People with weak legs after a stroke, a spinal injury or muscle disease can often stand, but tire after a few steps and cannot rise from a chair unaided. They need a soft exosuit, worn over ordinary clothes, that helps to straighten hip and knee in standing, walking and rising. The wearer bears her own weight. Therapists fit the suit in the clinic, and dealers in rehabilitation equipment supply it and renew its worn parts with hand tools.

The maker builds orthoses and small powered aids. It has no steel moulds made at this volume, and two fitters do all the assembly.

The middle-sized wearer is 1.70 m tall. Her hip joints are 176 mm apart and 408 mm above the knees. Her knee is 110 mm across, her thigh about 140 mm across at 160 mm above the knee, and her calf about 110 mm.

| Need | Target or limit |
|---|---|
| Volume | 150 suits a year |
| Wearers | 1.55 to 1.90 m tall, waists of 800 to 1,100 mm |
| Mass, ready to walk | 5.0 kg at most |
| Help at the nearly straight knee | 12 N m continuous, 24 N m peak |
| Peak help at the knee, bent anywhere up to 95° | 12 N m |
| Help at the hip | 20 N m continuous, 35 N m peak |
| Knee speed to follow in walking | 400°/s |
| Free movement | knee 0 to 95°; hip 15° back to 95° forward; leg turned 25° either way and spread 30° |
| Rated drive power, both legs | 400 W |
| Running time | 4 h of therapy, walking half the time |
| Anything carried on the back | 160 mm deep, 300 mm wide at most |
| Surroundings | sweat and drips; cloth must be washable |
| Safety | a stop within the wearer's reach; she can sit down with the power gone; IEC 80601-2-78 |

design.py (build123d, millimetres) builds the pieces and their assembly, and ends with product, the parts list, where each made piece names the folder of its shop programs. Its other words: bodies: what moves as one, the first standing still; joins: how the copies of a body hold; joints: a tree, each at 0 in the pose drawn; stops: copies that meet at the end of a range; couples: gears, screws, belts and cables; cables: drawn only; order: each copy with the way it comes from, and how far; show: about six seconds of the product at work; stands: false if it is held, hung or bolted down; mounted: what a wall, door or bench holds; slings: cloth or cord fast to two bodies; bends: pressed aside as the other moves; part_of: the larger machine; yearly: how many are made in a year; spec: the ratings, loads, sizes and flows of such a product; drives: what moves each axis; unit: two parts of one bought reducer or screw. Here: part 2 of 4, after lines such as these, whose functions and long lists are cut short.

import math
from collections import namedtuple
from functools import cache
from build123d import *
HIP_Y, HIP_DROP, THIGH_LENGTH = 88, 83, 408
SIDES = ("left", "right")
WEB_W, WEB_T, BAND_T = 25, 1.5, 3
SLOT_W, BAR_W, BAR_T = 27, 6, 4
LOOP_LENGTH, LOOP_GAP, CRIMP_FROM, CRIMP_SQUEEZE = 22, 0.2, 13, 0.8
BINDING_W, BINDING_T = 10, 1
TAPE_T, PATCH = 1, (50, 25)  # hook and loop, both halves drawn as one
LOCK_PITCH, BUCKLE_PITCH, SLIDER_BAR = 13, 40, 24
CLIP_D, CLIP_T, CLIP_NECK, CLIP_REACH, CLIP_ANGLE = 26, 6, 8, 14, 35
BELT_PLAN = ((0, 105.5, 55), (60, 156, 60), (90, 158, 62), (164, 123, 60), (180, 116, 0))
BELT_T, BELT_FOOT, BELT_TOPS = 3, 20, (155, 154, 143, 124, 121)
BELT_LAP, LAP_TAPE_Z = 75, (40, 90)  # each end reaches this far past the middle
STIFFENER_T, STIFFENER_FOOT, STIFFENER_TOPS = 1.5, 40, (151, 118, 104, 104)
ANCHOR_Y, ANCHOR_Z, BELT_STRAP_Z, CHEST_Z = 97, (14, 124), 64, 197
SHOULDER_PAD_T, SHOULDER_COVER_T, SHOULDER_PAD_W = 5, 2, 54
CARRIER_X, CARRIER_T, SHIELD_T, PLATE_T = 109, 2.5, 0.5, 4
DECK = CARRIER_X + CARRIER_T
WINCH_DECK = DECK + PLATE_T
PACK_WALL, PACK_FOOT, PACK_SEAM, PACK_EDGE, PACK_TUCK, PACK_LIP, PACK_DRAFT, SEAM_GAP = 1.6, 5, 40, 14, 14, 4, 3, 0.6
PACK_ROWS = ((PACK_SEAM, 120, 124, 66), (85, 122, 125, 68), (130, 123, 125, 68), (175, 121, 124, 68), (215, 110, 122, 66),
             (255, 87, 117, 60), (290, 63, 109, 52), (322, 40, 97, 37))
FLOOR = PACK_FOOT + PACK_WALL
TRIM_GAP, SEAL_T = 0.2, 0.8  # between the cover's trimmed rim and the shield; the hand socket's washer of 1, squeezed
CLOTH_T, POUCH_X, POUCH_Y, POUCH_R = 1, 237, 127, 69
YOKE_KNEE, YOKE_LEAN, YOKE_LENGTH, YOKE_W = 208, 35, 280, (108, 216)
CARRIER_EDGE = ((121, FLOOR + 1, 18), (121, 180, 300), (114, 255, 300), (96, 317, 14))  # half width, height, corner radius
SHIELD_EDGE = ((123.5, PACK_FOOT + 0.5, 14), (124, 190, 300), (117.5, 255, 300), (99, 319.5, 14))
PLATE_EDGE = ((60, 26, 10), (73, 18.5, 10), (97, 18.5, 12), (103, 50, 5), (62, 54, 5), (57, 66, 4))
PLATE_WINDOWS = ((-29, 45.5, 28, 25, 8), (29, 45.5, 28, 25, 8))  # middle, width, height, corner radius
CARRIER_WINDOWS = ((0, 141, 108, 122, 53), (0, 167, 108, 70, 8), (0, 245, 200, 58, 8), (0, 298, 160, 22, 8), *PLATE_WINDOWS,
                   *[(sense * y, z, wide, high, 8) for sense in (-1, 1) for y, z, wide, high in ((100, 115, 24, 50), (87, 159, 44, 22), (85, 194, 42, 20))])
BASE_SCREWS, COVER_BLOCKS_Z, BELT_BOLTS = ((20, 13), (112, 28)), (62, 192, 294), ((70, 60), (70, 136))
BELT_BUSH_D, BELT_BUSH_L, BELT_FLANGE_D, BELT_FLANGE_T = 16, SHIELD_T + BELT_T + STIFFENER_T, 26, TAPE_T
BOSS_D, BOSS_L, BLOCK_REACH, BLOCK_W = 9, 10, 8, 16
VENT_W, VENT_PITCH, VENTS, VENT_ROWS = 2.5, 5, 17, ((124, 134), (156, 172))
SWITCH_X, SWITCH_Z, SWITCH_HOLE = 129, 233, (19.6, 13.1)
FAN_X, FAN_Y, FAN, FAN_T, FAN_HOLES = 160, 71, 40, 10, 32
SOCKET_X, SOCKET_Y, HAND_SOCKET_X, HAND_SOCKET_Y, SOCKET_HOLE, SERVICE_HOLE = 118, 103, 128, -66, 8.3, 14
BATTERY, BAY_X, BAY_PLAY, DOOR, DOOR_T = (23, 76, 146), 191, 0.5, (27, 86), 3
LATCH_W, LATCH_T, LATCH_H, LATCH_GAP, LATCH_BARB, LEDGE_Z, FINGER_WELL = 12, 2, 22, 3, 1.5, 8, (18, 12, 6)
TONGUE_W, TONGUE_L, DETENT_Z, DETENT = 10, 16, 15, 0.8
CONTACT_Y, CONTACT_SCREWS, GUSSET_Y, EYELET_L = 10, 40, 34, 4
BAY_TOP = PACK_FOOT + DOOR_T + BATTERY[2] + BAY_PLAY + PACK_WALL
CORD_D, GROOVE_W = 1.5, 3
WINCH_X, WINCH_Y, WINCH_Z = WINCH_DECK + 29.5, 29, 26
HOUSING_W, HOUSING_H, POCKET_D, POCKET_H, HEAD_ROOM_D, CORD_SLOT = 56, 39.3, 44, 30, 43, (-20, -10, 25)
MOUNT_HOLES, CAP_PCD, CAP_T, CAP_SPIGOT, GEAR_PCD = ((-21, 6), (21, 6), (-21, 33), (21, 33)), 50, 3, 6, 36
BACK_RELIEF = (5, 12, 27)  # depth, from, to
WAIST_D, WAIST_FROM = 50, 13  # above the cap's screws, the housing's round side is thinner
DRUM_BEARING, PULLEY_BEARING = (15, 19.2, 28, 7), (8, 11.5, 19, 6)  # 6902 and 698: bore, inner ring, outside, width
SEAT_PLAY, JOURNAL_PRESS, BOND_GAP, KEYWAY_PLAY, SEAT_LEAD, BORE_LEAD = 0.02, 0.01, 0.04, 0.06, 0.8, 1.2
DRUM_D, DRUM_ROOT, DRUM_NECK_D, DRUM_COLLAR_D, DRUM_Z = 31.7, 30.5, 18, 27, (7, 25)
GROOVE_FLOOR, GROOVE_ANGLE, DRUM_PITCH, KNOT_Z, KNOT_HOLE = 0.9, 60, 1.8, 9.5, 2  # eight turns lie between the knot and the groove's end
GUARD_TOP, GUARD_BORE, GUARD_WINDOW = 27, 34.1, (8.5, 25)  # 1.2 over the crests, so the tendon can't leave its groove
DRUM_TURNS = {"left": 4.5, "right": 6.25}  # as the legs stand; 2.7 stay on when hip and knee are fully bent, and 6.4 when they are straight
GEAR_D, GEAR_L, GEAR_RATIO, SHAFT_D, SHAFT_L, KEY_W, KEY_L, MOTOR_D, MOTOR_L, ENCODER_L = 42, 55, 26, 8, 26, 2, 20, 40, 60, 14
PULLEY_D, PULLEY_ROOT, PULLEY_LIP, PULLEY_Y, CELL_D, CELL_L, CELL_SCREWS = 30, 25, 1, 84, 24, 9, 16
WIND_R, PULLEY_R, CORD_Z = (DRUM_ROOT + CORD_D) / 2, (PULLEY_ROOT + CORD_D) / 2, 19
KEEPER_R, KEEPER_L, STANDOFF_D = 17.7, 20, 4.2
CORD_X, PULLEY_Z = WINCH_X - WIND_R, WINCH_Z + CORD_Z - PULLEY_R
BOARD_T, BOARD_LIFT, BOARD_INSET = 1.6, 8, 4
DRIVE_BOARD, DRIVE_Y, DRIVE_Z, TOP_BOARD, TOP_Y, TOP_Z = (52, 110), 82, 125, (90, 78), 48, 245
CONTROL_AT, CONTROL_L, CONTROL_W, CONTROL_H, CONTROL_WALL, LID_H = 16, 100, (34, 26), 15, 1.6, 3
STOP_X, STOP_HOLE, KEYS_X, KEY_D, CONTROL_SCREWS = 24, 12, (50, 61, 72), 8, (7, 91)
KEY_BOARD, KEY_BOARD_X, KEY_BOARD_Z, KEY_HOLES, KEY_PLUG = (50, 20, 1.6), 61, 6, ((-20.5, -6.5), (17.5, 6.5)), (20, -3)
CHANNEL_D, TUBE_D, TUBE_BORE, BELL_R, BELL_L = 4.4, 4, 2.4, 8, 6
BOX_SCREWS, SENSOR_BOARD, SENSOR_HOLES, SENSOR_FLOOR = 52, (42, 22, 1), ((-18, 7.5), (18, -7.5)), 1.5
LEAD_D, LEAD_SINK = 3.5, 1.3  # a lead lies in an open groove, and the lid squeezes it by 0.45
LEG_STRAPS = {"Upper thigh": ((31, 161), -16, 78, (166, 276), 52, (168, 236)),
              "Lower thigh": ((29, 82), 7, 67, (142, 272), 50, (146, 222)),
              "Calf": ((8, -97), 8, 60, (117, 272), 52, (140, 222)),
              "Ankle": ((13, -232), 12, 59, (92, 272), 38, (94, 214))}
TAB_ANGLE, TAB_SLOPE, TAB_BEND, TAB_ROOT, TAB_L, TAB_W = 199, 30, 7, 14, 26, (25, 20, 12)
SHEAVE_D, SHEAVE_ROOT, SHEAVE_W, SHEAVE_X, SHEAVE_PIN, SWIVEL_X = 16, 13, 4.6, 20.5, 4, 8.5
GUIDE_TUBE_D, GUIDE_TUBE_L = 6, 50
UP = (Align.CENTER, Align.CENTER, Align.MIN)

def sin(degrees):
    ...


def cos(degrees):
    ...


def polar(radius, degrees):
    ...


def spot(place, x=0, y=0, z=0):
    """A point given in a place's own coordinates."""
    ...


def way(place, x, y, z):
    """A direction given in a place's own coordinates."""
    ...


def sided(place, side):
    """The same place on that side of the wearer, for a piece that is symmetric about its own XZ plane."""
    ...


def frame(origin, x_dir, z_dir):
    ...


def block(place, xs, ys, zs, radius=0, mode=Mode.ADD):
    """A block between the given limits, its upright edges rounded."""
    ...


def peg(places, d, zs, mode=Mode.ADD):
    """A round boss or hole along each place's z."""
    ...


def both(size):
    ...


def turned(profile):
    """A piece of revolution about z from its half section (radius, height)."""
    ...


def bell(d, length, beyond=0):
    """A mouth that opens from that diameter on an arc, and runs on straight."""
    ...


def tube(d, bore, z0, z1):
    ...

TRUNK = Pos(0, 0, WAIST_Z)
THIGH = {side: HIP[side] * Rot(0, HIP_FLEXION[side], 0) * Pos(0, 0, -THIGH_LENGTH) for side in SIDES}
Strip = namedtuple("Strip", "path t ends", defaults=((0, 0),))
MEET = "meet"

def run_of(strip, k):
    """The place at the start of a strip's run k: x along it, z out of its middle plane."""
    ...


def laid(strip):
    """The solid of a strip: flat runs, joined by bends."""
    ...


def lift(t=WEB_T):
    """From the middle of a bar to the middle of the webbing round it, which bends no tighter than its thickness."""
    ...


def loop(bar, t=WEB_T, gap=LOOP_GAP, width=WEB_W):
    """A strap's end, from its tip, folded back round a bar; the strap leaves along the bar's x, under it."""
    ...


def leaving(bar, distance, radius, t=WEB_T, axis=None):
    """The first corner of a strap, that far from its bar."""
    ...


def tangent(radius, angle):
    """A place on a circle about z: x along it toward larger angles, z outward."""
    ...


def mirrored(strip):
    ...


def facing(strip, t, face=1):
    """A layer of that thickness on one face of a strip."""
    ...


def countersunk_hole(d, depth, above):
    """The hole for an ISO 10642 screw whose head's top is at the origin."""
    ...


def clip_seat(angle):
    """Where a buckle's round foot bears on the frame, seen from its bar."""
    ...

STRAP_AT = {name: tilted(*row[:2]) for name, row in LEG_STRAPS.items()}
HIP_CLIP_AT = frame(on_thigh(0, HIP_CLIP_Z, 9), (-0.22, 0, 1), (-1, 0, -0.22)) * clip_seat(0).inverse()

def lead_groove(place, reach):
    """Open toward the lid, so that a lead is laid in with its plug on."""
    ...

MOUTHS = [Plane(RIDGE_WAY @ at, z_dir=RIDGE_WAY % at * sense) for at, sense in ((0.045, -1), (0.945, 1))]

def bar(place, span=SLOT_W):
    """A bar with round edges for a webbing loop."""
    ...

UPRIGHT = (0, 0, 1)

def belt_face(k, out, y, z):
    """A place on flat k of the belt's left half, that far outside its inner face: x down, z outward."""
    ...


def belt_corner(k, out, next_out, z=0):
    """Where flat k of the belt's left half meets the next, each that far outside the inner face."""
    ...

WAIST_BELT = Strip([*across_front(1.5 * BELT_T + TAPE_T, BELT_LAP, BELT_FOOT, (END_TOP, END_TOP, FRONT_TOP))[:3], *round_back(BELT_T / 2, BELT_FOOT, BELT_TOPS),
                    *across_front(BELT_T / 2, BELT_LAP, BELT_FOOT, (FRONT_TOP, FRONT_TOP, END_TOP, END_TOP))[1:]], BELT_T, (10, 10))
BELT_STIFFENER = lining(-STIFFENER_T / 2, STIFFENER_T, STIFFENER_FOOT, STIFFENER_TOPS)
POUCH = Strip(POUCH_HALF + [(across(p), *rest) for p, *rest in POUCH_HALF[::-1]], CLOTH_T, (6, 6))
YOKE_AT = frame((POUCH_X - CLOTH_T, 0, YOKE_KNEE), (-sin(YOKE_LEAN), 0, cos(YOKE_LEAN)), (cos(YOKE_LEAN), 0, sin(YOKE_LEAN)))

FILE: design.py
YOKE = Strip([((POUCH_X - CLOTH_T, 0, 150), 0, YOKE_W[0], (0, -1, 0)), (spot(YOKE_AT), 70, YOKE_W[0] + 8), (spot(YOKE_AT, YOKE_LENGTH), 0, YOKE_W[1])], CLOTH_T, (8, 20))

# Bindings finish the edges of pouch and yoke, and cover the seams at the belt.
pouch_binding = lambda span: facing(Strip([(point, radius, span(*edges), *axis) for point, radius, edges, *axis in POUCH.path], CLOTH_T, (4, 4)), BINDING_T)
POUCH_BINDINGS = {"Pouch top binding": pouch_binding(lambda low, top: (top - BINDING_W, top)), "Pouch foot binding": pouch_binding(lambda low, top: (low, low + BINDING_W))}
SEAM_BINDING_AT, SEAM_BINDING_L = belt_face(1, BELT_T + CLOTH_T, -150, 65.2), 65
YOKE_FLARE, YOKE_BINDING_FROM, YOKE_BINDING_L = math.degrees(math.atan((YOKE_W[1] - YOKE_W[0] - 8) / 2 / YOKE_LENGTH)), 24, 190
YOKE_BINDING_AT = YOKE_AT * Pos(0, YOKE_W[0] / 2 + 4, CLOTH_T / 2) * Rot(0, 0, YOKE_FLARE) * Pos(YOKE_BINDING_FROM + YOKE_BINDING_L / 2, -BINDING_W / 2, 0)

# An anchor strap down the belt holds a ladder lock at each end: the upper for the shoulder strap, the lower for the hip strap.
TOP_LOCK = belt_face(3, BELT_T + WEB_T / 2 + lift(), -ANCHOR_Y, ANCHOR_Z[1])
ANCHOR_LENGTH = ANCHOR_Z[1] - ANCHOR_Z[0]
FOOT_LOCK = TOP_LOCK * Pos(ANCHOR_LENGTH, 0, 0) * Rot(0, 0, 180)
ANCHOR_STRAP = Strip([*loop(Pos()), *loop(Pos(ANCHOR_LENGTH, 0, 0) * Rot(0, 0, 180))[::-1]], WEB_T)

ON_YOKE = (CLOTH_T + SHOULDER_PAD_T) / 2
SHOULDER_PAD = Strip([((-116, -112, 268), 0, SHOULDER_PAD_W, way(TOP_LOCK, 0, -1, 0)), ((-88, -108, 406), 90, SHOULDER_PAD_W), ((-28, -100, 467), 70, SHOULDER_PAD_W),
                      (spot(YOKE_AT, 310, 82, ON_YOKE), 55, SHOULDER_PAD_W, MEET), (spot(YOKE_AT, 228, 68, ON_YOKE), 0, SHOULDER_PAD_W, (0, 1, 0))],
                     SHOULDER_PAD_T, (SHOULDER_PAD_W / 2 - 1, 10))
SHOULDER_COVER = facing(SHOULDER_PAD, SHOULDER_COVER_T)
PAD_FRONT = run_of(SHOULDER_PAD, 0)


UNDER_TAIL = lift() + WEB_T + LOOP_GAP


def reeved(lock):
    """A strap's way through a ladder lock: in under the lip, back round the middle bar, and out under the lip, which pinches it on itself."""
    h, round_end = lift(), (BAR_W - BAR_T) / 2
    slope = math.asin(2 * h / (LOCK_PITCH - 2 * round_end))
    turn, reach = round_end + h - LOCK_PITCH, round_end + h * math.tan(slope / 2)
    corners = ((-LOCK_PITCH - 8, -UNDER_TAIL, 6), (-LOCK_PITCH - 2, -h, 6), (turn, -h, h), (turn, h, h), (-LOCK_PITCH - reach, h, h), (reach - 2 * LOCK_PITCH, -h, h))
    return [(spot(lock, x, 0, z), radius, WEB_W, way(lock, 0, 1, 0)) for x, z, radius in corners]


def shoulder_strap(twist, tail):
    """From under the pad, through the ladder lock, and over it as a hanging tail."""
    under = -(SHOULDER_PAD_T + WEB_T) / 2
    return Strip([(spot(PAD_FRONT, 36, 0, under), 0, WEB_W, way(TOP_LOCK, 0, 1, 0)), (spot(PAD_FRONT, -20, 0, under), 40, WEB_W), (spot(TOP_LOCK, -44, 0, -UNDER_TAIL), 30, WEB_W),
                  *reeved(TOP_LOCK), *[(spot(TOP_LOCK, -35, 0, z), 5, WEB_W) for z in (-lift(), 9)], (spot(TOP_LOCK, 10, 0, 18), 10, WEB_W, way(TOP_LOCK, *twist)),
                  *[(spot(TOP_LOCK, *p), 80, WEB_W, way(TOP_LOCK, 0, 1, twist[2])) for p in tail]], WEB_T, (0, 4))


SHOULDER_STRAP = {"left": shoulder_strap((0.5, 1, 0.4), ((120, 0, 24), (190, 0, 54), (295, -16, 116))), "right": mirrored(shoulder_strap((1.1, 1, 0.9), ((130, 0, 21), (322, 0, 0))))}
STRAP_RUN = run_of(SHOULDER_STRAP["left"], 1)
SLIDER_AT = STRAP_RUN * Pos(spot(STRAP_RUN).Z - CHEST_Z, 0, 0) * Rot(0, 0, -90) * Pos(SLIDER_BAR, 0, 0)
CHEST_BUCKLE = frame((-139, 0, spot(SLIDER_AT).Z), (0, -1, 0), (-1, 0, 0))
OVER_LAP = 2 * BELT_T + TAPE_T + WEB_T / 2 + 0.1
BELT_BUCKLE = frame((-BELT_PLAN[-1][1] - OVER_LAP - lift(), 0, BELT_STRAP_Z), (0, -1, 0), (-1, 0, 0))


def buckle_end(buckle, tail):
    """A strap's end in a side-release buckle: sewn shut, or hanging on as a tail, whose locking bar is left out"""
    bar_at = buckle * Pos(BUCKLE_PITCH / 2, 0, 0)
    return [(spot(bar_at, *p), 6, WEB_W, way(bar_at, 1, 1.4, 0)) for p in tail] + loop(bar_at)[3 if tail else 0:]


def chest_strap(tail=()):
    path = [*loop(SLIDER_AT), leaving(SLIDER_AT, 27, 8), leaving(CHEST_BUCKLE, BUCKLE_PITCH / 2 + 28, 8, axis=MEET), *buckle_end(CHEST_BUCKLE, tail)[::-1]]
    return Strip(path, WEB_T)


def belt_strap(tail=()):
    """Sewn through the anchor strap, clear of the lap."""
    on_anchor = BELT_T + 1.5 * WEB_T
    root = [(spot(belt_face(3, out, y, BELT_STRAP_Z)), radius, WEB_W, UPRIGHT) for out, y, radius in
            ((on_anchor, -ANCHOR_Y - 12, 0), (on_anchor, 12.5 - ANCHOR_Y, 5), (OVER_LAP, -BELT_LAP - 2, 5))]
    return Strip([*root, (belt_corner(3, OVER_LAP, OVER_LAP, BELT_STRAP_Z), BELT_PLAN[3][2] + OVER_LAP, WEB_W), *buckle_end(BELT_BUCKLE, tail)[::-1]], WEB_T)


CHEST_STRAP = {"left": chest_strap(), "right": mirrored(chest_strap(((52, -76, 66), (24, 0, lift()))))}
BELT_TAIL = ((112, -14, -22), (68, -14, -8), (36, -36, 26), (22, 0, lift()))  # 160 long, its end tucked back along the belt
BELT_STRAP = {"left": belt_strap(), "right": mirrored(belt_strap(BELT_TAIL))}

# Ahead of the hip: a strap that is set at the lower ladder lock, a ring, and the rubber band that lifts the leg.
HIP_STRAP_LENGTH, HIP_STRAP_OUT, HIP_STRAP_SWING = 180, {"left": 61, "right": 145}, {"left": 27, "right": -20}
LIP_X = -2 * LOCK_PITCH - (BAR_W - BAR_T) / 2
SWUNG = {side: FOOT_LOCK * Pos(LIP_X - 2, 0, -UNDER_TAIL) * Rot(0, 0, 180) * Rot(0, -HIP_STRAP_SWING[side], 0) for side in SIDES}
RING_AT = {side: TRUNK * sided(SWUNG[side] * Pos(HIP_STRAP_OUT[side] + LOCK_PITCH, 0, lift()), side) for side in SIDES}
BAND_WAY = {"left": (25, 0, (-27, 21, -25), -78, 33), "right": (30, 0, (2, 0, 1), 0, 60)}  # first corner and its slant, sag and its slant, last corner


def hip_strap(side):
    """Sewn round the ring, through the ladder lock, and down again as a tail."""
    swung, gap, tail = SWUNG[side], WEB_T + LOOP_GAP, HIP_STRAP_LENGTH - HIP_STRAP_OUT[side]
    half = HIP_STRAP_SWING[side] / 2
    ends = [(gap * sin(half) / cos(half), gap, 4), (9, gap, 10), *[(34, 11, 20), (tail, 11, 0)]] if tail > 40 else [(gap * sin(half) / cos(half), gap, 4), (tail, gap, 0)]
    strip = Strip([*loop(swung * Pos(HIP_STRAP_OUT[side], 0, lift()) * Rot(0, 0, 180)), (spot(swung), 4 + math.copysign(gap, half), WEB_W), *reeved(FOOT_LOCK),
                   *[(spot(swung, x, 0, z), radius, WEB_W) for x, z, radius in ends]], WEB_T, (0, 4))
    return strip if side == "left" else mirrored(strip)


def hip_band(side):
    first, first_slant, sag, sag_slant, last = BAND_WAY[side]
    ring, clip = RING_AT[side], THIGH[side] * sided(HIP_CLIP_AT, side)
    top, foot = leaving(ring, first, 25, BAND_T, way(ring, *polar(1, 90 + first_slant), 0)), leaving(clip, last, 25, BAND_T, MEET)
    middle = ((top[0] + foot[0]) / 2 + Vector(sag), 40, WEB_W, way(ring, *polar(1, 90 + sag_slant), 0))
    return Strip([*loop(ring, BAND_T), top, middle, foot, *loop(clip, BAND_T)[::-1]], BAND_T)


# Behind the hip: the webbing on which the tendon lies
GUIDE_Y, GUIDE_W = 72, 25
GUIDE_X = BELT_PLAN[0][1] - WEB_T / 2
TENDON_GUIDE = Strip([((GUIDE_X, 0, STIFFENER_FOOT - 1), 0, GUIDE_W, (0, 1, 0)), ((GUIDE_X, 0, -8), 30, GUIDE_W), ((136, 0, -80), 110, GUIDE_W + 13), ((126, 0, -175), 0, GUIDE_W + 13)], WEB_T, (0, 10))
GUIDE_TUBE_AT = Pos(0, -GUIDE_Y, 0) * run_of(TENDON_GUIDE, 2) * Pos(34, -8, (WEB_T + GUIDE_TUBE_D) / 2) * Rot(0, 90, 0)

# Behind the thigh the tendon turns on a swivel block. The block's tab lies along the resultant of the two spans, so that it is only pulled.
TAB_ROOT_AT = STRAP_AT["Upper thigh"] * tangent(LEG_STRAPS["Upper thigh"][2] + WEB_T, TAB_ANGLE) * Rot(0, 0, 180 - TAB_SLOPE)
SWIVEL_AT = TAB_ROOT_AT * Pos(TAB_ROOT, 0, 0) * Rot(0, TAB_BEND, 0) * Pos(TAB_L, 0, lift()) * Rot(0, 0, 180)
GUIDE_TAB = Strip([(spot(TAB_ROOT_AT, -TAB_ROOT), 0, TAB_W[0], way(TAB_ROOT_AT, 0, 1, 0)), (spot(TAB_ROOT_AT, TAB_ROOT), 8, TAB_W[1]), *loop(SWIVEL_AT, width=TAB_W[2])[:0:-1],
                   *[(spot(TAB_ROOT_AT, x, 0, WEB_T + LOOP_GAP), radius, TAB_W[2]) for x, radius in ((TAB_ROOT, 10), (-TAB_ROOT, 0))]], WEB_T, (4, 0))  # both layers are stitched to the strap
SHEAVE_R = (SHEAVE_ROOT + CORD_D) / 2
SPANS = [(end - spot(SWIVEL_AT, SHEAVE_R - SHEAVE_X)).normalized() for end in
         (spot(GUIDE_TUBE_AT, 0, 0, GUIDE_TUBE_L / 2) + Vector(0, HIP_Y, HIP_DROP + THIGH_LENGTH), spot(MOUTHS[0], 0, 0, 2))]
SHEAVE_AT = frame(spot(SWIVEL_AT, -SHEAVE_X), way(SWIVEL_AT, 1, 0, 0), way(SWIVEL_AT, 1, 0, 0).cross(SPANS[1] - SPANS[0]))


def swivel_pin(play):
    """Its riveted head lies inside the block's nose."""
    return Rot(0, -90, 0) * turned([(0, SWIVEL_X - 1), (1.5 + play, SWIVEL_X - 1), (1.5 + play, SWIVEL_X + 2), (2.2 + play, SWIVEL_X + 2), (2.2 + play, SWIVEL_X + 3), (0, SWIVEL_X + 3)])


def make_guide_swivel():
    slot = TAB_W[2] + 3
    with BuildPart() as part:
        block(Pos(), (-SWIVEL_X, BAR_W / 2 + 1), both(slot + 4), both(BAR_T + 0.6), 2.5)
        block(Pos(), (-6, 6), both(slot), (-5, 5), mode=Mode.SUBTRACT)
        bar(Pos(), slot)
        add(swivel_pin(0))
    return part.part


def make_guide_block():
    with BuildPart() as part:
        with BuildSketch():
            Circle(SHEAVE_D / 2 + 1.5)
            Polygon((0, -9), (SHEAVE_X - SWIVEL_X, -4), (SHEAVE_X - SWIVEL_X, 4), (0, 9), align=None)
        extrude(amount=SHEAVE_W / 2 + 1.7, both=True)
        block(Pos(), (-20, SHEAVE_D / 2 + 1), (-15, 15), both(SHEAVE_W + 0.4), mode=Mode.SUBTRACT)
        peg(Pos(), SHEAVE_PIN, both(SHEAVE_W + 1))
        add(Pos(SHEAVE_X, 0, 0) * swivel_pin(0.03), mode=Mode.SUBTRACT)
    return part.part


def make_guide_sheave():
    with BuildPart() as part:
        with BuildSketch(Plane.XZ):
            with Locations((SHEAVE_PIN / 2 + 0.03, 0)):
                Rectangle((SHEAVE_D - SHEAVE_PIN) / 2 - 0.03, SHEAVE_W, align=(Align.MIN, Align.CENTER))
            with Locations((SHEAVE_ROOT / 2 + 1.8, 0)):
                Circle(1.8, mode=Mode.SUBTRACT)
        revolve(axis=Axis.Z)
    return part.part


def make_guide_tube():
    with BuildPart() as part:
        add(tube(GUIDE_TUBE_D, TUBE_BORE, *both(GUIDE_TUBE_L)))
        for turn in (0, 180):
            add(Rot(turn, 0, 0) * Pos(0, 0, GUIDE_TUBE_L / 2 - 4.5) * bell(TUBE_BORE - 0.2, 4.5), mode=Mode.SUBTRACT)
    return part.part


def make_waist_belt():
    """Pierced for the bushes that hold the drive unit, and for the heads of the screws in the carrier."""
    with BuildPart() as part:
        add(laid(WAIST_BELT))
        peg(on_carrier(BELT_BOLTS), BELT_BUSH_D, (-20, 0), Mode.SUBTRACT)
        peg(on_carrier(WINCH_SCREWS + CELL_HOLES[:1]), 9, (-20, 0), Mode.SUBTRACT)
    return part.part


def make_belt_stiffener():
    with BuildPart() as part:
        add(laid(BELT_STIFFENER))
        peg(on_carrier(BELT_BOLTS), BELT_BUSH_D - 0.1, (-20, 0), Mode.SUBTRACT)
    return part.part


def make_binding(length):
    with BuildPart() as part:
        block(Pos(), both(length), both(BINDING_W), (0, BINDING_T), 1)
    return part.part


def make_patch():
    with BuildPart() as part:
        block(Pos(), both(PATCH[0]), both(PATCH[1]), (0, TAPE_T), 2)
    return part.part


def make_band_crimp():
    """Its teeth bite both layers of a band's loop, just behind the bar."""
    place, high = Pos(0, 0, (BAND_T + LOOP_GAP) / 2 - lift(BAND_T)) * Rot(0, 90, 0), 2 * BAND_T + LOOP_GAP - CRIMP_SQUEEZE
    with BuildPart() as part:
        block(place, both(high + 2), both(WEB_W + 2), (CRIMP_FROM, LOOP_LENGTH), 1.5)
        block(place, both(high), both(WEB_W), (CRIMP_FROM, LOOP_LENGTH), mode=Mode.SUBTRACT)
    return part.part


def make_yoke():
    with BuildPart() as part:
        add(laid(YOKE))
        block(YOKE_AT * Pos((POUCH_X - CLOTH_T - HAND_SOCKET_X) / sin(YOKE_LEAN), -HAND_SOCKET_Y, 0), both(22), both(7), both(4), 3, Mode.SUBTRACT)  # for the hand control's lead
    return part.part


def make_lock(bars):
    """Ladder lock or ring for 25 mm webbing."""
    with BuildPart() as part:
        for y in both(SLOT_W + 3):
            block(Pos(0, y, 0) * Rot(90, 0, 0), (-LOCK_PITCH * (bars - 1) - 4, 4), (-2.5, 2.5), both(3), 2)
        for k in range(bars):
            bar(Pos(-LOCK_PITCH * k, 0, 0))
    return part.part


def make_side_release_buckle():
    with BuildPart() as part:
        with BuildSketch(Plane.XY.offset(-3)):
            RectangleRounded(BUCKLE_PITCH + 8, SLOT_W + 6, 3)
            with GridLocations(BUCKLE_PITCH, 0, 2, 1):
                Rectangle(13, SLOT_W, mode=Mode.SUBTRACT)
            with GridLocations(0, SLOT_W + 14, 1, 2):
                Circle(8, mode=Mode.SUBTRACT)
        extrude(amount=6)
        block(Pos(), (-8, 12), both(18), (3, 4.5), 4)
        for x in both(BUCKLE_PITCH):
            bar(Pos(x, 0, 0))
    return part.part


def make_slider():
    """Clips across the shoulder strap, and carries the chest strap."""
    with BuildPart() as part:
        block(Pos(), (-SLIDER_BAR - 16, 4), both(SLOT_W + 6), (-2.5, 2.5), 3)
        block(Pos(), (-6.5, 5), both(SLOT_W), (-3, 3), mode=Mode.SUBTRACT)
        block(Pos(-SLIDER_BAR, 0, 0), both(WEB_W + 1.5), (-20, 20), both(WEB_T), mode=Mode.SUBTRACT)
        with Locations((-SLIDER_BAR, 7, 0), (-SLIDER_BAR, -7, 0)):
            Box(WEB_W, 7, 6, mode=Mode.SUBTRACT)
        bar(Pos())
    return part.part


def make_clip(angle):
    """Magnetic buckle: a round foot that is screwed to the frame, and a fork for the strap's bar."""
    seat = clip_seat(angle)
    with BuildPart() as part:
        with BuildSketch(Plane(seat)):
            with BuildLine():
                Polyline((0, CLIP_D / 2), (CLIP_REACH, SLOT_W / 2 + 3), (CLIP_REACH, -SLOT_W / 2 - 3), (0, -CLIP_D / 2))
                CenterArc((0, 0), CLIP_D / 2, 90, 180)
            make_face()
        extrude(amount=BAR_T)
        add(seat * turned([(0, 1), (CLIP_D / 2 - 2, 1), (CLIP_D / 2 - 2, CLIP_T - 1), (CLIP_D / 2 - 3, CLIP_T), (0, CLIP_T)]))
        block(Pos(), (-CLIP_NECK - 2, 4), both(SLOT_W + 6.4), both(BAR_T - 0.4), 2)
        block(Pos(), (-6.5, 5), both(SLOT_W + 2), (-4, 6), mode=Mode.SUBTRACT)
        add(seat * Pos(0, 0, CLIP_T) * countersunk_hole(4, 8, 1), mode=Mode.SUBTRACT)
    return part.part


def make_band_clip():
    """The band's buckle has a knob to pull it open by."""
    with BuildPart() as part:
        add(make_clip(0))
        with Locations((-CLIP_NECK - 1, 0, 1)):
            Cylinder(1.8, 8, align=UP)
        with Locations((-CLIP_NECK - 1, 0, 10)):
            Sphere(3.2)
    return part.part


def make_band_bar():
    """Two cheeks carry the sleeve that is crimped on the band's loop"""
    with BuildPart() as part:
        bar(Pos())
        add(make_band_crimp())
        for sense in (-1, 1):
            block(Pos(0, sense * (WEB_W / 2 + 0.6), 0), (0, CRIMP_FROM + 2), both(0.8), (-3.5, 1))
    return part.part


def make_clip_bar():
    with BuildPart() as part:
        bar(Pos())
    return part.part


# ---------------------------------------------------------------- Drive unit

def on_carrier(spots):
    """Places on the carrier's back at (y, z) and (-y, z), left first; z points backward."""
    return [frame((DECK, sense * y, z), (0, 1, 0), (1, 0, 0)) for sense in (-1, 1) for y, z in spots]


def board_at(y, z):
    return frame((CARRIER_X + BOARD_LIFT, y, z), (0, 1, 0), (1, 0, 0))


def corners_of(size):
    return [(x, y) for x in both(size[0] - 2 * BOARD_INSET) for y in both(size[1] - 2 * BOARD_INSET)]


def pack_outline(z, depth, half, radius, inset=0):
    """A level section of the pack. It starts ahead of the carrier, and its sides have draft."""
    corners = [(x, half - inset - x * sin(PACK_DRAFT) / cos(PACK_DRAFT)) for x in (-30, CARRIER_T + depth - inset)]
    with BuildSketch(Pos(CARRIER_X, 0, z)) as outline:
        Polygon(*[(x, -y) for x, y in corners], *corners[::-1], align=None)
        fillet(outline.vertices().group_by(Axis.X)[-1], radius - inset)
    return outline.sketch


PACK_TOP = Pos(CARRIER_X, 0, PACK_ROWS[-1][0] - 2) * Rot(0, PACK_DRAFT, 0)


def pack_dome(inset):
    """The cover's shape, less a wall; where the back slopes, the wall is wider in a level section."""
    with BuildPart() as part:
        loft([pack_outline(z, depth - inset * max(0, z - 175) / 550, half, radius, inset) for z, depth, half, radius in PACK_ROWS])
        split(bisect_by=Plane(PACK_TOP).offset(-inset), keep=Keep.BOTTOM)
        fillet(part.faces().sort_by(Axis.Z)[-1].edges().filter_by(lambda edge: edge.center().X > CARRIER_X - 25), 12 - inset)
    return part.part


PACK_ROOM = pack_dome(PACK_WALL)


def on_wall(x, z):
    """The point on the inside of the cover's left wall, and the way out there."""
    return min(PACK_ROOM.find_intersection_points(Axis((x, 0, z), (0, 1, 0))), key=lambda hit: hit[0].Y)


BLOCKS_AT = [frame(point, normal, (1, 0, 0)) * Pos(-BLOCK_REACH - 0.1, 0, 0) for point, normal in (on_wall(DECK, z) for z in COVER_BLOCKS_Z)]
COVER_SCREWS = tuple((-spot(place).Y, spot(place).Z) for place in BLOCKS_AT)
WINCH_AT = Pos(WINCH_X, -WINCH_Y, WINCH_Z)
DRUM_AT = {side: TRUNK * sided(WINCH_AT * Rot(0, 0, -360 * DRUM_TURNS[side]), side) for side in SIDES}
WINCH_SCREWS = tuple((WINCH_Y + y, WINCH_Z + z) for y, z in MOUNT_HOLES)
CELL_AT = frame((WINCH_DECK, -PULLEY_Y, PULLEY_Z), (0, -1, 1), (1, 0, 0))  # its screws lie in the line of the tendon's pull
CELL_HOLES = tuple((PULLEY_Y + x * cos(45), PULLEY_Z + x * sin(45)) for x in both(CELL_SCREWS))
KEEPER_AT = CELL_AT * Pos(KEEPER_R, 0, -PLATE_T)  # a self-clinching standoff that keeps a slack tendon in the pulley's groove
BEARING_FROM = CORD_X - WINCH_DECK - PULLEY_BEARING[3] / 2
DRIVE_AT = {"left": board_at(-DRIVE_Y, DRIVE_Z), "right": board_at(DRIVE_Y, DRIVE_Z)}
POWER_AT, MAIN_AT = board_at(-TOP_Y, TOP_Z), board_at(TOP_Y, TOP_Z)
BOARD_POSTS = [place * Pos(*corner) for place, size in ((DRIVE_AT["left"], DRIVE_BOARD), (DRIVE_AT["right"], DRIVE_BOARD), (POWER_AT, TOP_BOARD), (MAIN_AT, TOP_BOARD))
               for corner in corners_of(size)]
FAN_AT, SOCKET_AT, EYELET_AT = Pos(FAN_X, -FAN_Y, FLOOR), Pos(SOCKET_X, -SOCKET_Y, PACK_FOOT), Pos(CORD_X, -PULLEY_Y - PULLEY_R, PACK_FOOT + EYELET_L)
FAN_SCREWS = [FAN_AT * Pos(x, x, -PACK_WALL) * Rot(180, 0, 0) for x in both(FAN_HOLES)]
SWITCH_SPOT, SWITCH_OUT = on_wall(SWITCH_X, SWITCH_Z)
SWITCH_AT = frame(SWITCH_SPOT, (0, 0, 1), SWITCH_OUT) * Pos(0, 0, PACK_WALL)
SWITCH_CUT = frame(spot(SWITCH_AT, 0, 0, -PACK_WALL / 2), (0, 0, 1), (0, -1, 0))
SWITCH_CORNERS = [(x, y) for x in both(SWITCH_HOLE[0] - 1.2) for y in both(SWITCH_HOLE[1] - 1.2)]
HAND_SOCKET_AT = PACK_TOP * Pos(HAND_SOCKET_X - CARRIER_X, HAND_SOCKET_Y, 0) * Rot(180, 0, 0)
SERVICE_AT = Pos(WINCH_X, -WINCH_Y, PACK_FOOT)  # under the drum's bore: a new tendon is drawn in by the old one, and knotted here
BAY_AT, CONTACT_AT = Pos(BAY_X, 0, PACK_FOOT), Pos(BAY_X, CONTACT_Y, BAY_TOP + 8)  # off centre, so that the battery seats one way only
LATCH_OUT = DOOR[1] / 2 + LATCH_GAP + LATCH_T
CONTROL = PAD_FRONT * Pos(CONTROL_AT, 0, SHOULDER_PAD_T / 2 + SHOULDER_COVER_T + TAPE_T)
KEY_BOARD_AT = CONTROL * Pos(KEY_BOARD_X, 0, KEY_BOARD_Z)


def pair(place):
    return [sided(place, side) for side in SIDES]


def flat_plate(x, t, edge, holes, windows=()):
    """An upright plate across the back, from the corners of its right half, its round holes by diameter, and its windows."""
    with BuildPart() as part:
        with BuildSketch(Plane.YZ.offset(x)) as plate:
            corners = [*edge, *[(-y, z, radius) for y, z, radius in edge[::-1]]]
            Polygon(*[corner[:2] for corner in corners], align=None)
            for y, z, radius in corners:
                fillet(plate.vertices().sort_by_distance((y, z, 0))[0], radius)
            for y, z, wide, high, radius in windows:
                with Locations((y, z)):
                    RectangleRounded(wide, high, radius, mode=Mode.SUBTRACT)
        extrude(amount=t)
        for d, places in holes.items():
            peg(places, d, (-10, 10), Mode.SUBTRACT)
    return part.part


def make_carrier():
    holes = {4.5: on_carrier(WINCH_SCREWS + CELL_HOLES), 3.4: on_carrier(BASE_SCREWS + COVER_SCREWS), 5.4: on_carrier(BELT_BOLTS), STANDOFF_D: BOARD_POSTS}
    return flat_plate(CARRIER_X, CARRIER_T, CARRIER_EDGE, holes, CARRIER_WINDOWS)


def make_winch_plate():
    """It closes each tendon's pull between drum and pulley, and spreads the load cell's moment over the carrier"""
    return flat_plate(DECK, PLATE_T, PLATE_EDGE, {4.5: on_carrier(WINCH_SCREWS + CELL_HOLES), STANDOFF_D: pair(KEEPER_AT), 6: pair(CELL_AT)}, PLATE_WINDOWS)


def make_shield():
    """A self-adhesive film that shuts the carrier's windows and the gap round its edge against sweat and drips"""
    holes = {8.5: on_carrier(WINCH_SCREWS + CELL_HOLES), 6.5: on_carrier(BASE_SCREWS + COVER_SCREWS), BELT_BUSH_D + 0.6: on_carrier(BELT_BOLTS)}
    return flat_plate(CARRIER_X - SHIELD_T, SHIELD_T, SHIELD_EDGE, holes)


def pack_tray(inset, top):
    """The base's shape, less a wall; its back tucks in toward the floor."""
    (depth, *plan), knee = PACK_ROWS[0][1:], PACK_SEAM - 2 * PACK_LIP
    with BuildPart() as part:
        loft([pack_outline(z, reach, *plan, inset) for z, reach in ((PACK_FOOT + inset, depth - PACK_TUCK), (knee, depth), (top, depth))], ruled=True)
        fillet(part.faces().sort_by(Axis.Z)[0].edges(), PACK_EDGE - inset)
    return part.part


def make_pack_cover():
    with BuildPart() as part:
        add(pack_dome(0))
        add(PACK_ROOM, mode=Mode.SUBTRACT)
        split(bisect_by=Plane.YZ.offset(CARRIER_X + TRIM_GAP))
        block(SWITCH_CUT, both(SWITCH_HOLE[0]), both(SWITCH_HOLE[1]), (-5, 5), mode=Mode.SUBTRACT)
        peg([SWITCH_CUT * Pos(*corner) for corner in SWITCH_CORNERS], 2, (-5, 5), Mode.SUBTRACT)  # corner reliefs
        peg(HAND_SOCKET_AT, SOCKET_HOLE, (-1, 3), Mode.SUBTRACT)
    return part.part


def make_cover_block():
    """Bonded to the cover's wall; it holds an insert"""
    with BuildPart() as part:
        with BuildSketch():
            Circle(BOSS_D / 2)
            Polygon((0, -BOSS_D / 2), (BLOCK_REACH, -BLOCK_W / 2), (BLOCK_REACH, BLOCK_W / 2), (0, BOSS_D / 2), align=None)
        extrude(amount=BOSS_L)
        split(bisect_by=Plane((BLOCK_REACH, 0, 0), z_dir=(-cos(PACK_DRAFT), 0, -sin(PACK_DRAFT))))
        peg(Pos(), 4, (0, BOSS_L), Mode.SUBTRACT)
    return part.part


def detents(width, play):
    """A ridge with two ramps on each broad side of the battery."""
    tip, rise = BATTERY[0] / 2 - DETENT - play, DETENT + BAY_PLAY + play
    with BuildPart() as part:
        with BuildSketch(Plane.XZ):
            Polygon((tip, -0.3), (tip + rise, -0.3 - 1.5 * rise), (tip + rise, 0.3 + rise), (tip, 0.3), align=None)
            mirror(about=Plane.YZ)
        extrude(amount=width / 2, both=True)
    return part.part

def make_pack_base():
    bay = [size + 2 * BAY_PLAY for size in BATTERY[:2]]
    with BuildPart() as part:
        add(pack_tray(0, PACK_SEAM - SEAM_GAP))
        add(pack_tray(PACK_WALL + SEAM_GAP, PACK_SEAM + PACK_LIP))
        add(pack_tray(PACK_WALL, PACK_SEAM - PACK_LIP), mode=Mode.SUBTRACT)
        extrude(pack_outline(PACK_SEAM - PACK_LIP - 1, *PACK_ROWS[0][1:], 2 * PACK_WALL + 0.2), amount=2 * PACK_LIP + 2, mode=Mode.SUBTRACT)
        split(bisect_by=Plane.YZ.offset(CARRIER_X))
        block(Pos(), (CARRIER_X - 1, DECK + 0.3), both(2 * (PACK_ROWS[0][2] - PACK_WALL - 0.2)), (PACK_SEAM - PACK_LIP - 1, PACK_SEAM + 9), mode=Mode.SUBTRACT)
        # Bosses for inserts, each tied to the floor or the wall beside it
        for place, (dy, dz) in zip(on_carrier(BASE_SCREWS), ((0, -2.5), (-6.5, 0), (0, -2.5), (6.5, 0))):
            block(place, (min(dy, 0) - BOSS_D / 2, max(dy, 0) + BOSS_D / 2), (dz - BOSS_D / 2, BOSS_D / 2), (0, BOSS_L), 4)
        peg(on_carrier(BASE_SCREWS), 4, (0, BOSS_L - 2), Mode.SUBTRACT)
        # Battery bay, open below, with a ledge and a finger well at each of the door's latches
        block(BAY_AT, both(bay[0] + 2 * PACK_WALL), both(bay[1] + 2 * PACK_WALL), (1, BAY_TOP - PACK_FOOT), 5)
        block(BAY_AT, both(DOOR[0] + 4), both(DOOR[1] + 4), (1, DOOR_T + PACK_WALL), 4)
        block(BAY_AT, both(FINGER_WELL[0] + 2 * PACK_WALL), both(2 * (LATCH_OUT + FINGER_WELL[1] + PACK_WALL)), (1, LEDGE_Z), 6)
        block(CONTACT_AT, (-6, 6), both(CONTACT_SCREWS + 9), (BAY_TOP - 1 - spot(CONTACT_AT).Z, 0), 4)
        with BuildPart():
            for y in (-GUSSET_Y, GUSSET_Y):
                block(BAY_AT * Pos(0, y, 0), (0, 50), both(PACK_WALL), (0, PACK_SEAM - PACK_FOOT - PACK_LIP - 1))
            add(pack_tray(PACK_WALL / 2, PACK_SEAM), mode=Mode.INTERSECT)
        block(BAY_AT, both(bay[0]), both(bay[1]), (0, BAY_TOP - PACK_FOOT - PACK_WALL), 3, Mode.SUBTRACT)
        block(BAY_AT, both(DOOR[0] + 0.6), both(DOOR[1] + 0.6), (0, DOOR_T), 3, Mode.SUBTRACT)
        for slot in ((bay[1] / 2 + PACK_WALL, LATCH_OUT + 0.3), (-LATCH_OUT - 0.3, -bay[1] / 2 - PACK_WALL)):
            block(BAY_AT, both(LATCH_W + 1), slot, (0, LEDGE_Z), mode=Mode.SUBTRACT)
        block(BAY_AT, both(FINGER_WELL[0]), both(2 * (LATCH_OUT + FINGER_WELL[1])), (0, DOOR_T), 5, Mode.SUBTRACT)
        for sense in (-1, 1):
            block(BAY_AT * Pos(0, sense * (LATCH_OUT + FINGER_WELL[1] / 2 - 2), 0), both(FINGER_WELL[0]), both(FINGER_WELL[1] + 4), (0, FINGER_WELL[2]), 5, Mode.SUBTRACT)
        # Two sprung tongues, whose detents keep the battery in while the door is off
        with BuildSketch(Plane(BAY_AT * Pos(0, 0, DETENT_Z) * Rot(0, -90, 0))):
            with Locations((TONGUE_L / 2 - 2, 0)):
                Rectangle(TONGUE_L + 4, TONGUE_W + 2.4)
            with Locations((TONGUE_L / 2 - 1.4, 0)):
                Rectangle(TONGUE_L + 2.8, TONGUE_W, mode=Mode.SUBTRACT)
        extrude(amount=bay[0] / 2 + PACK_WALL + 0.5, both=True, mode=Mode.SUBTRACT)
        add(BAY_AT * Pos(0, 0, DETENT_Z) * detents(TONGUE_W, 0))
        for z in (60, 115):
            block(BAY_AT * Pos(0, 0, z) * Rot(0, 90, 0), both(46), both(56), both(40), 8, Mode.SUBTRACT)
        block(CONTACT_AT, both(6.6), both(26.6), (-12, 1), mode=Mode.SUBTRACT)
        peg([CONTACT_AT * Pos(0, y, 0) for y in both(CONTACT_SCREWS)], 2.3, (-8.2, 1), Mode.SUBTRACT)
        # Fan grilles and air outlets, all in the floor, where no drip enters; the holes for sockets, plugs and eyelets
        with BuildSketch(Plane.XY.offset(PACK_FOOT)):
            for start, end in VENT_ROWS:
                with Locations(((start + end) / 2, 0)), GridLocations(0, VENT_PITCH, 1, VENTS):
                    SlotOverall(end - start, VENT_W)
        extrude(amount=PACK_WALL, mode=Mode.SUBTRACT)
        for fan in pair(FAN_AT):
            with BuildSketch(Plane(fan)):
                Circle(FAN / 2 - 1.5)
                with GridLocations(5.5, 0, 6, 1):
                    Rectangle(2, FAN, mode=Mode.SUBTRACT)
            extrude(amount=-PACK_WALL, mode=Mode.SUBTRACT)
        peg([place for screw_at in FAN_SCREWS for place in pair(screw_at)], 3.4, (-PACK_WALL, 0), Mode.SUBTRACT)
        peg(pair(SOCKET_AT), SOCKET_HOLE, (0, PACK_WALL), Mode.SUBTRACT)
        peg(pair(SERVICE_AT), SERVICE_HOLE, (0, PACK_WALL), Mode.SUBTRACT)
        peg(pair(EYELET_AT), 11, (1 - EYELET_L, 0))
        peg(pair(EYELET_AT), 6.2, (-EYELET_L, 0), Mode.SUBTRACT)
    return part.part


def make_battery_door():
    """It carries the battery on two folded latches. Their tabs end flush with the floor, and are pinched from the finger wells"""
    fold, ledge = DOOR[1] / 2 + LATCH_GAP / 2, LEDGE_Z + 0.4
    with BuildPart() as part:
        block(Pos(), both(DOOR[0]), both(DOOR[1]), (0, DOOR_T), 2.7)
        with BuildSketch(Plane.YZ):
            with Locations((fold, 0)):
                SlotOverall(2 * LATCH_H, LATCH_GAP + 2 * LATCH_T, rotation=90)
                SlotOverall(2 * (LATCH_H - LATCH_T), LATCH_GAP, rotation=90, mode=Mode.SUBTRACT)
            split(bisect_by=Plane.ZX)
            Polygon((LATCH_OUT - LATCH_T, 0), (LATCH_OUT + 0.6, 0), (LATCH_OUT + 0.6, 1), (LATCH_OUT, 2), (LATCH_OUT, ledge), (LATCH_OUT + LATCH_BARB, ledge),
                    (LATCH_OUT + LATCH_BARB, ledge + 1), (LATCH_OUT, ledge + 6), (LATCH_OUT - LATCH_T, ledge + 6), align=None)
            mirror(about=Plane.YZ)
        extrude(amount=LATCH_W / 2, both=True)
    return part.part


def make_battery():
    with BuildPart() as part:
        block(Pos(), both(BATTERY[0]), both(BATTERY[1]), (0, BATTERY[2]), 5)
        block(Pos(0, CONTACT_Y, 0), both(6.2), both(26.2), (BATTERY[2] - 6, BATTERY[2]), mode=Mode.SUBTRACT)
        add(Pos(0, 0, DETENT_Z - DOOR_T) * detents(TONGUE_W + 2, 0.1), mode=Mode.SUBTRACT)
        # Its pull ribbon lies in a recess, and hangs out when the door is off
        block(Pos(), both(17), both(64), (0, 2.5), 3, Mode.SUBTRACT)
        block(Pos(), both(15), (-32, 18), (0.3, 1))
    return part.part


def make_battery_contact():
    with BuildPart() as part:
        block(Pos(), (-5, 5), both(CONTACT_SCREWS + 8), (0, 2), 3)
        block(Pos(), both(6), both(26), (BATTERY[2] - 5.4 + PACK_FOOT + DOOR_T - spot(CONTACT_AT).Z, 5))
        peg([Pos(0, y, 0) for y in both(CONTACT_SCREWS)], 3.4, (0, 2), Mode.SUBTRACT)
    return part.part


def make_fan():
    with BuildPart() as part:
        block(Pos(), both(FAN), both(FAN), (0, FAN_T), 3)
        peg(Pos(), FAN - 2, (0, FAN_T), Mode.SUBTRACT)
        peg([Pos(x, y, 0) for x in both(FAN_HOLES) for y in both(FAN_HOLES)], 3.4, (0, FAN_T), Mode.SUBTRACT)
        peg(Pos(), 20, (1, FAN_T))
        with Locations((0, 0, FAN_T - 0.6)):
            Box(FAN - 1, 3, 1.2)
        with Locations((0, 0, 4.5)), PolarLocations(13.5, 7):
            Box(9, 9, 0.8, rotation=(35, 0, 0))
    return part.part


def make_main_switch():
    with BuildPart() as part:
        block(Pos(), both(19), both(12.7), (-11, 0))
        block(Pos(), both(21), both(15), (0, 2))
        with BuildSketch(Plane.XZ):
            Polygon((-8.3, 2), (8.3, 2), (8.3, 5.1), (-8.3, 3), align=None)
        extrude(amount=5, both=True)
        for x in (-3.5, 3.5):
            block(Pos(x, 0, 0), both(0.8), both(4.8), (-17.1, -11))
    return part.part


def make_lead_socket():
    return turned([(0, -8), (4, -8), (4, -2), (5.5, -2), (5.5, 0), (4, 0), (4, 7), (3, 7), (3, 11), (0, 11)])


def make_socket_nut():
    with BuildPart() as part:
        with BuildSketch():
            RegularPolygon(5, 6, major_radius=False, rotation=30)
            Circle(4, mode=Mode.SUBTRACT)
        extrude(amount=2.5)
    return part.part


def make_lead_plug():
    return turned([(4, 0), (5.2, 0), (5.2, -9), (4.6, -9), (4.6, -20), (2.8, -28), (0, -28), (0, -5.5), (4, -5.5)])


def make_eyelet():
    return turned([(2.2, 1.5), (4, 1.5), (4, 0), (3, 0), (3, -EYELET_L), (2.2, -EYELET_L), (1.3, 1.6 - EYELET_L), (1.3, -0.1)])


def make_blanking_plug():
    r = SERVICE_HOLE / 2
    return turned([(0, -1), (r + 1, -1), (r + 1.5, 0), (r, 0), (r, PACK_WALL), (r + 0.6, PACK_WALL), (r - 0.5, PACK_WALL + 2), (r - 1.5, PACK_WALL + 2), (r - 1.5, 0), (0, 0)])


def make_belt_bush():
    """It stays in the belt, lets its screw clamp metal on metal, and spreads the tendons' pull over belt and stiffener"""
    r, flange, length = BELT_BUSH_D / 2, BELT_FLANGE_D / 2, BELT_BUSH_L
    with BuildPart() as part:
        add(turned([(0, -BELT_FLANGE_T), (flange, -BELT_FLANGE_T), (flange, 0), (r, 0), (r, length - 0.5), (r - 0.5, length), (0, length)]))
        add(Pos(0, 0, -BELT_FLANGE_T) * Rot(180, 0, 0) * countersunk_hole(4, length + 2, 1), mode=Mode.SUBTRACT)
    return part.part


# ---------------------------------------------------------------- Winch

CAP_HOLES = [polar(CAP_PCD / 2, angle) for angle in range(0, 360, 90)]
GEAR_HOLES = [polar(GEAR_PCD / 2, angle) for angle in range(45, 360, 90)]
CAP_TAP, CAP_DRILL, MOUNT_TAP, MOUNT_DRILL = 8, 10, 9, 13


def tapped_hole(d, core, tap, drill):
    """A blind tapped hole down from the origin, ending in the drill's point."""
    return turned([(0, 0), (d / 2, 0), (d / 2, -tap), (core / 2, -tap), (core / 2, -drill), (0, -drill - core / 2 * math.tan(math.radians(20)))])


def make_winch_housing():
    back, bore = WINCH_DECK - WINCH_X, (DRUM_BEARING[2] + SEAT_PLAY) / 2
    with BuildPart() as part:
        with BuildSketch():
            Circle(HOUSING_W / 2)
            Rectangle(-back, HOUSING_W, align=(Align.MAX, Align.CENTER))
        extrude(amount=WAIST_FROM)
        with BuildSketch():
            Circle(WAIST_D / 2)
            Rectangle(-back, WAIST_D, align=(Align.MAX, Align.CENTER))
        extrude(amount=HOUSING_H)
        add(turned([(0, 0), (POCKET_D / 2 + 0.4, 0), (POCKET_D / 2, 0.4), (POCKET_D / 2, GUARD_TOP), (HEAD_ROOM_D / 2, GUARD_TOP), (HEAD_ROOM_D / 2, POCKET_H),
                    (bore + SEAT_LEAD, POCKET_H), (bore, POCKET_H + SEAT_LEAD), (bore, HOUSING_H - 0.4), (bore + 0.4, HOUSING_H), (0, HOUSING_H)]), mode=Mode.SUBTRACT)
        block(Pos(), CORD_SLOT[:2], both(HOUSING_W + 2), (0, CORD_SLOT[2]), mode=Mode.SUBTRACT)
        block(Pos(back, 0, 0), (-1, BACK_RELIEF[0]), both(HOUSING_W + 2), BACK_RELIEF[1:], mode=Mode.SUBTRACT)
        peg([Pos(*p) for p in GEAR_HOLES], 3.4, (POCKET_H, HOUSING_H), Mode.SUBTRACT)
        for p in CAP_HOLES:
            add(Pos(*p) * Rot(180, 0, 0) * tapped_hole(3, 2.5, CAP_TAP, CAP_DRILL), mode=Mode.SUBTRACT)
        for y, z in MOUNT_HOLES:
            add(Pos(back, y, z) * Rot(0, -90, 0) * tapped_hole(4, 3.3, MOUNT_TAP, MOUNT_DRILL), mode=Mode.SUBTRACT)
    return part.part


def make_bearing_cap():
    seat, spigot, floor = (DRUM_BEARING[2] + SEAT_PLAY) / 2, POCKET_D / 2 - 0.02, CAP_SPIGOT - DRUM_BEARING[3]
    with BuildPart() as part:
        add(turned([(seat - 2, -CAP_T), (HOUSING_W / 2, -CAP_T), (HOUSING_W / 2, 0), (spigot, 0), (spigot, CAP_SPIGOT - 0.5), (spigot - 0.5, CAP_SPIGOT),
                    (seat + 0.4, CAP_SPIGOT), (seat, CAP_SPIGOT - 0.4), (seat, floor), (seat - 2, floor)]))
        peg([Pos(*p) for p in CAP_HOLES], 3.4, (-CAP_T, 0), Mode.SUBTRACT)
    return part.part


DRUM_ENDS = (CAP_SPIGOT - DRUM_BEARING[3], POCKET_H + DRUM_BEARING[3] + 0.8)  # the upper chamfer lies beyond the bearing


def drum_profile():
    """The drum's outside, from its lower end up."""
    journal, neck, collar, barrel, (low, high) = (DRUM_BEARING[0] + JOURNAL_PRESS) / 2, DRUM_NECK_D / 2, DRUM_COLLAR_D / 2, DRUM_D / 2, DRUM_Z
    return [(journal - 0.5, DRUM_ENDS[0]), (journal, DRUM_ENDS[0] + 0.5), (journal, CAP_SPIGOT), (neck, CAP_SPIGOT), (neck, low), (barrel, low), (barrel, high), (collar, high),
            (collar, POCKET_H - 1), (neck, POCKET_H - 1), (neck, POCKET_H), (journal, POCKET_H), (journal, DRUM_ENDS[1] - 0.5), (journal - 0.5, DRUM_ENDS[1])]


@cache
def make_left_drum():
    """A right-hand groove lays the tendon, turn by turn, from the knot up."""
    bore, r, deep = SHAFT_D / 2, DRUM_ROOT / 2, 0.7
    with BuildPart() as groove:
        with BuildSketch(Plane.XZ):
            mouth = GROOVE_FLOOR / 2 + deep * sin(GROOVE_ANGLE / 2) / cos(GROOVE_ANGLE / 2)
            Polygon((r, -GROOVE_FLOOR / 2), (r + deep, -mouth), (r + deep, mouth), (r, GROOVE_FLOOR / 2), align=None)
        sweep(path=Helix(DRUM_PITCH, DRUM_PITCH, r, mode=Mode.PRIVATE), is_frenet=True)
    with BuildPart() as part:
        add(turned([(bore, DRUM_ENDS[0]), *drum_profile(), (bore + BORE_LEAD, DRUM_ENDS[1]), (bore, DRUM_ENDS[1] - BORE_LEAD)]))
        for k in range(-2, 10):
            add(Pos(0, 0, KNOT_Z + k * DRUM_PITCH) * Rot(0, 0, 180) * groove.part, mode=Mode.SUBTRACT)
        block(Pos(), (0, bore + 1), both(KEY_W + KEYWAY_PLAY), DRUM_ENDS, mode=Mode.SUBTRACT)  # keyway DIN 6885, D10
        peg(Pos(0, 0, KNOT_Z) * Rot(0, -90, 0), KNOT_HOLE, (0, DRUM_D), Mode.SUBTRACT)  # the tendon is knotted in the bore
    return part.part


def make_right_drum():
    return mirror(make_left_drum(), Plane.XZ)


def make_drum_guard():
    with BuildPart() as part:
        block(Pos(), (CORD_SLOT[0] + 0.3, CORD_SLOT[1] - 0.3), both(HOUSING_W - 8), (CAP_SPIGOT + 0.2, GUARD_WINDOW[0]))
        peg(Pos(), POCKET_D - 0.4, (CAP_SPIGOT + 0.2, GUARD_TOP - 0.2))
        peg(Pos(), GUARD_BORE, (0, POCKET_H), Mode.SUBTRACT)
        block(Pos(), (-WIND_R - 1.8, -WIND_R + 1.8), both(HOUSING_W), GUARD_WINDOW, mode=Mode.SUBTRACT)
    return part.part


def make_gearhead_housing():
    r = GEAR_D / 2
    with BuildPart() as part:
        add(turned([(11, -2), (DRUM_BEARING[2] / 2 - 0.005, -2), (DRUM_BEARING[2] / 2 - 0.005, 0), (r, 0), (r, GEAR_L), (3, GEAR_L), (3, GEAR_L - 4), (15, GEAR_L - 4),
                    (15, 14), (SHAFT_D / 2 + 0.03, 14), (SHAFT_D / 2 + 0.03, -1), (11, -1)]))
        peg([Pos(*p) for p in GEAR_HOLES], 3, (0, 9), Mode.SUBTRACT)
    return part.part


def make_gearhead_output():
    r = SHAFT_D / 2 - 0.01
    with BuildPart() as part:
        add(turned([(0, -SHAFT_L), (r - 0.5, -SHAFT_L), (r, 0.5 - SHAFT_L), (r, 14.1), (14.5, 14.1), (14.5, GEAR_L - 4.1), (3, GEAR_L - 4.1), (3, GEAR_L - 12), (0, GEAR_L - 12)]))
        with BuildSketch(Plane.YZ):  # key DIN 6885 A, whose round end finds the keyway
            with Locations((0, 2 - SHAFT_L + KEY_L / 2)):
                SlotOverall(KEY_L, KEY_W - 0.02, rotation=90)
        extrude(amount=SHAFT_D / 2 + 0.8)
    return part.part


def make_motor_stator():
    r = MOTOR_D / 2
    return turned([(2.53, 0), (r, 0), (r, MOTOR_L), (2.53, MOTOR_L), (2.53, MOTOR_L - 6), (10.4, MOTOR_L - 6), (10.4, 6), (2.53, 6)])


def make_motor_rotor():
    return turned([(0, -11), (2.5, -11), (2.5, 6.1), (10, 6.1), (10, MOTOR_L - 6.1), (2.5, MOTOR_L - 6.1), (2.5, MOTOR_L + 8), (0, MOTOR_L + 8)])


def make_motor_encoder():
    return turned([(3, 0), (18, 0), (18, ENCODER_L - 1), (17, ENCODER_L), (0, ENCODER_L), (0, 9), (3, 9)])


def make_load_cell():
    r, groove = PULLEY_BEARING[0] / 2, BEARING_FROM + PULLEY_BEARING[3] + 0.05
    with BuildPart() as part:
        add(turned([(0, -3), (2.9, -3), (2.9, 0), (CELL_D / 2, 0), (CELL_D / 2, CELL_L), (5.5, CELL_L), (5.5, BEARING_FROM), (r, BEARING_FROM), (r, groove),
                    (3, groove), (3, groove + 0.75), (r, groove + 0.75), (r, groove + 2), (r - 0.5, groove + 2.5), (0, groove + 2.5)]))
        peg([Pos(x, 0, 0) for x in both(CELL_SCREWS)], 4, (0, CELL_L), Mode.SUBTRACT)
    return part.part


def make_pulley():
    """Its outer face is flush with the bearing, so that the clip slides on from the side."""
    r, seat, half = PULLEY_D / 2, (PULLEY_BEARING[2] + BOND_GAP) / 2, PULLEY_BEARING[3] / 2
    back = -half - PULLEY_LIP
    with BuildPart() as part:
        with BuildSketch(Plane.XZ):
            Polygon((seat - 1, back), (r, back), (r, half), (seat + 0.4, half), (seat, half - 0.4), (seat, -half), (seat - 1, -half), align=None)
            with Locations((r, 0)):
                SlotOverall(PULLEY_D - PULLEY_ROOT, GROOVE_W, mode=Mode.SUBTRACT)
        revolve(axis=Axis.Z)
    return part.part


# ---------------------------------------------------------------- Boards and hand control

SENSOR_BOARD_HOLES = [(x, sense * y) for x, y in SENSOR_HOLES for sense in (1, -1)]  # one pair for a left frame, one for a right


def board(size, t, holes, d):
    with BuildPart() as part:
        block(Pos(), both(size[0]), both(size[1]), (0, t), 2)
        peg([Pos(*p) for p in holes], d, (0, t), Mode.SUBTRACT)
    return part.part


def make_drive_board():
    return board(DRIVE_BOARD, BOARD_T, corners_of(DRIVE_BOARD), 3.2)


def make_power_board():
    return board(TOP_BOARD, BOARD_T, corners_of(TOP_BOARD), 3.2)


def make_main_board():
    return board(TOP_BOARD, BOARD_T, corners_of(TOP_BOARD), 3.2)


def make_sensor_board():
    return board(SENSOR_BOARD, SENSOR_BOARD[2], SENSOR_BOARD_HOLES, 2.7)


def make_keypad_board():
    return board(KEY_BOARD, KEY_BOARD[2], KEY_HOLES, 2.7)


def control_outline(inset):
    """A drop: wide round the stop button, narrow toward the shoulder."""
    a, b = CONTROL_W[0] / 2, CONTROL_W[1] / 2
    lean = math.degrees(math.acos((a - b) / (CONTROL_L - a - b)))
    with BuildSketch() as outline:
        with BuildLine():
            low, high = CenterArc((a, 0), a - inset, lean, 360 - 2 * lean), CenterArc((CONTROL_L - b, 0), b - inset, -lean, 2 * lean)
            Line(low @ 1, high @ 0)
            Line(high @ 1, low @ 0)
        make_face()
    return outline.sketch


CONTROL_LEAD = Pos(CONTROL_L, -6, CONTROL_H - LEAD_SINK) * Rot(0, 90, 0)


def make_control_case():
    with BuildPart() as part:
        extrude(control_outline(0), amount=CONTROL_H)
        extrude(control_outline(-4), amount=1)  # flange
        extrude(Pos(0, 0, CONTROL_WALL) * control_outline(CONTROL_WALL), amount=CONTROL_H, mode=Mode.SUBTRACT)
        for places, top in (([Pos(x, 0, 0) for x in CONTROL_SCREWS], CONTROL_H), ([Pos(KEY_BOARD_X + x, y, 0) for x, y in KEY_HOLES], KEY_BOARD_Z)):
            peg(places, 5.5, (1, top))
            peg(places, 1.7, (max(top - 7, 0.8), top), Mode.SUBTRACT)  # the floor stays closed
        lead_groove(CONTROL_LEAD, (-8, 1))
    return part.part
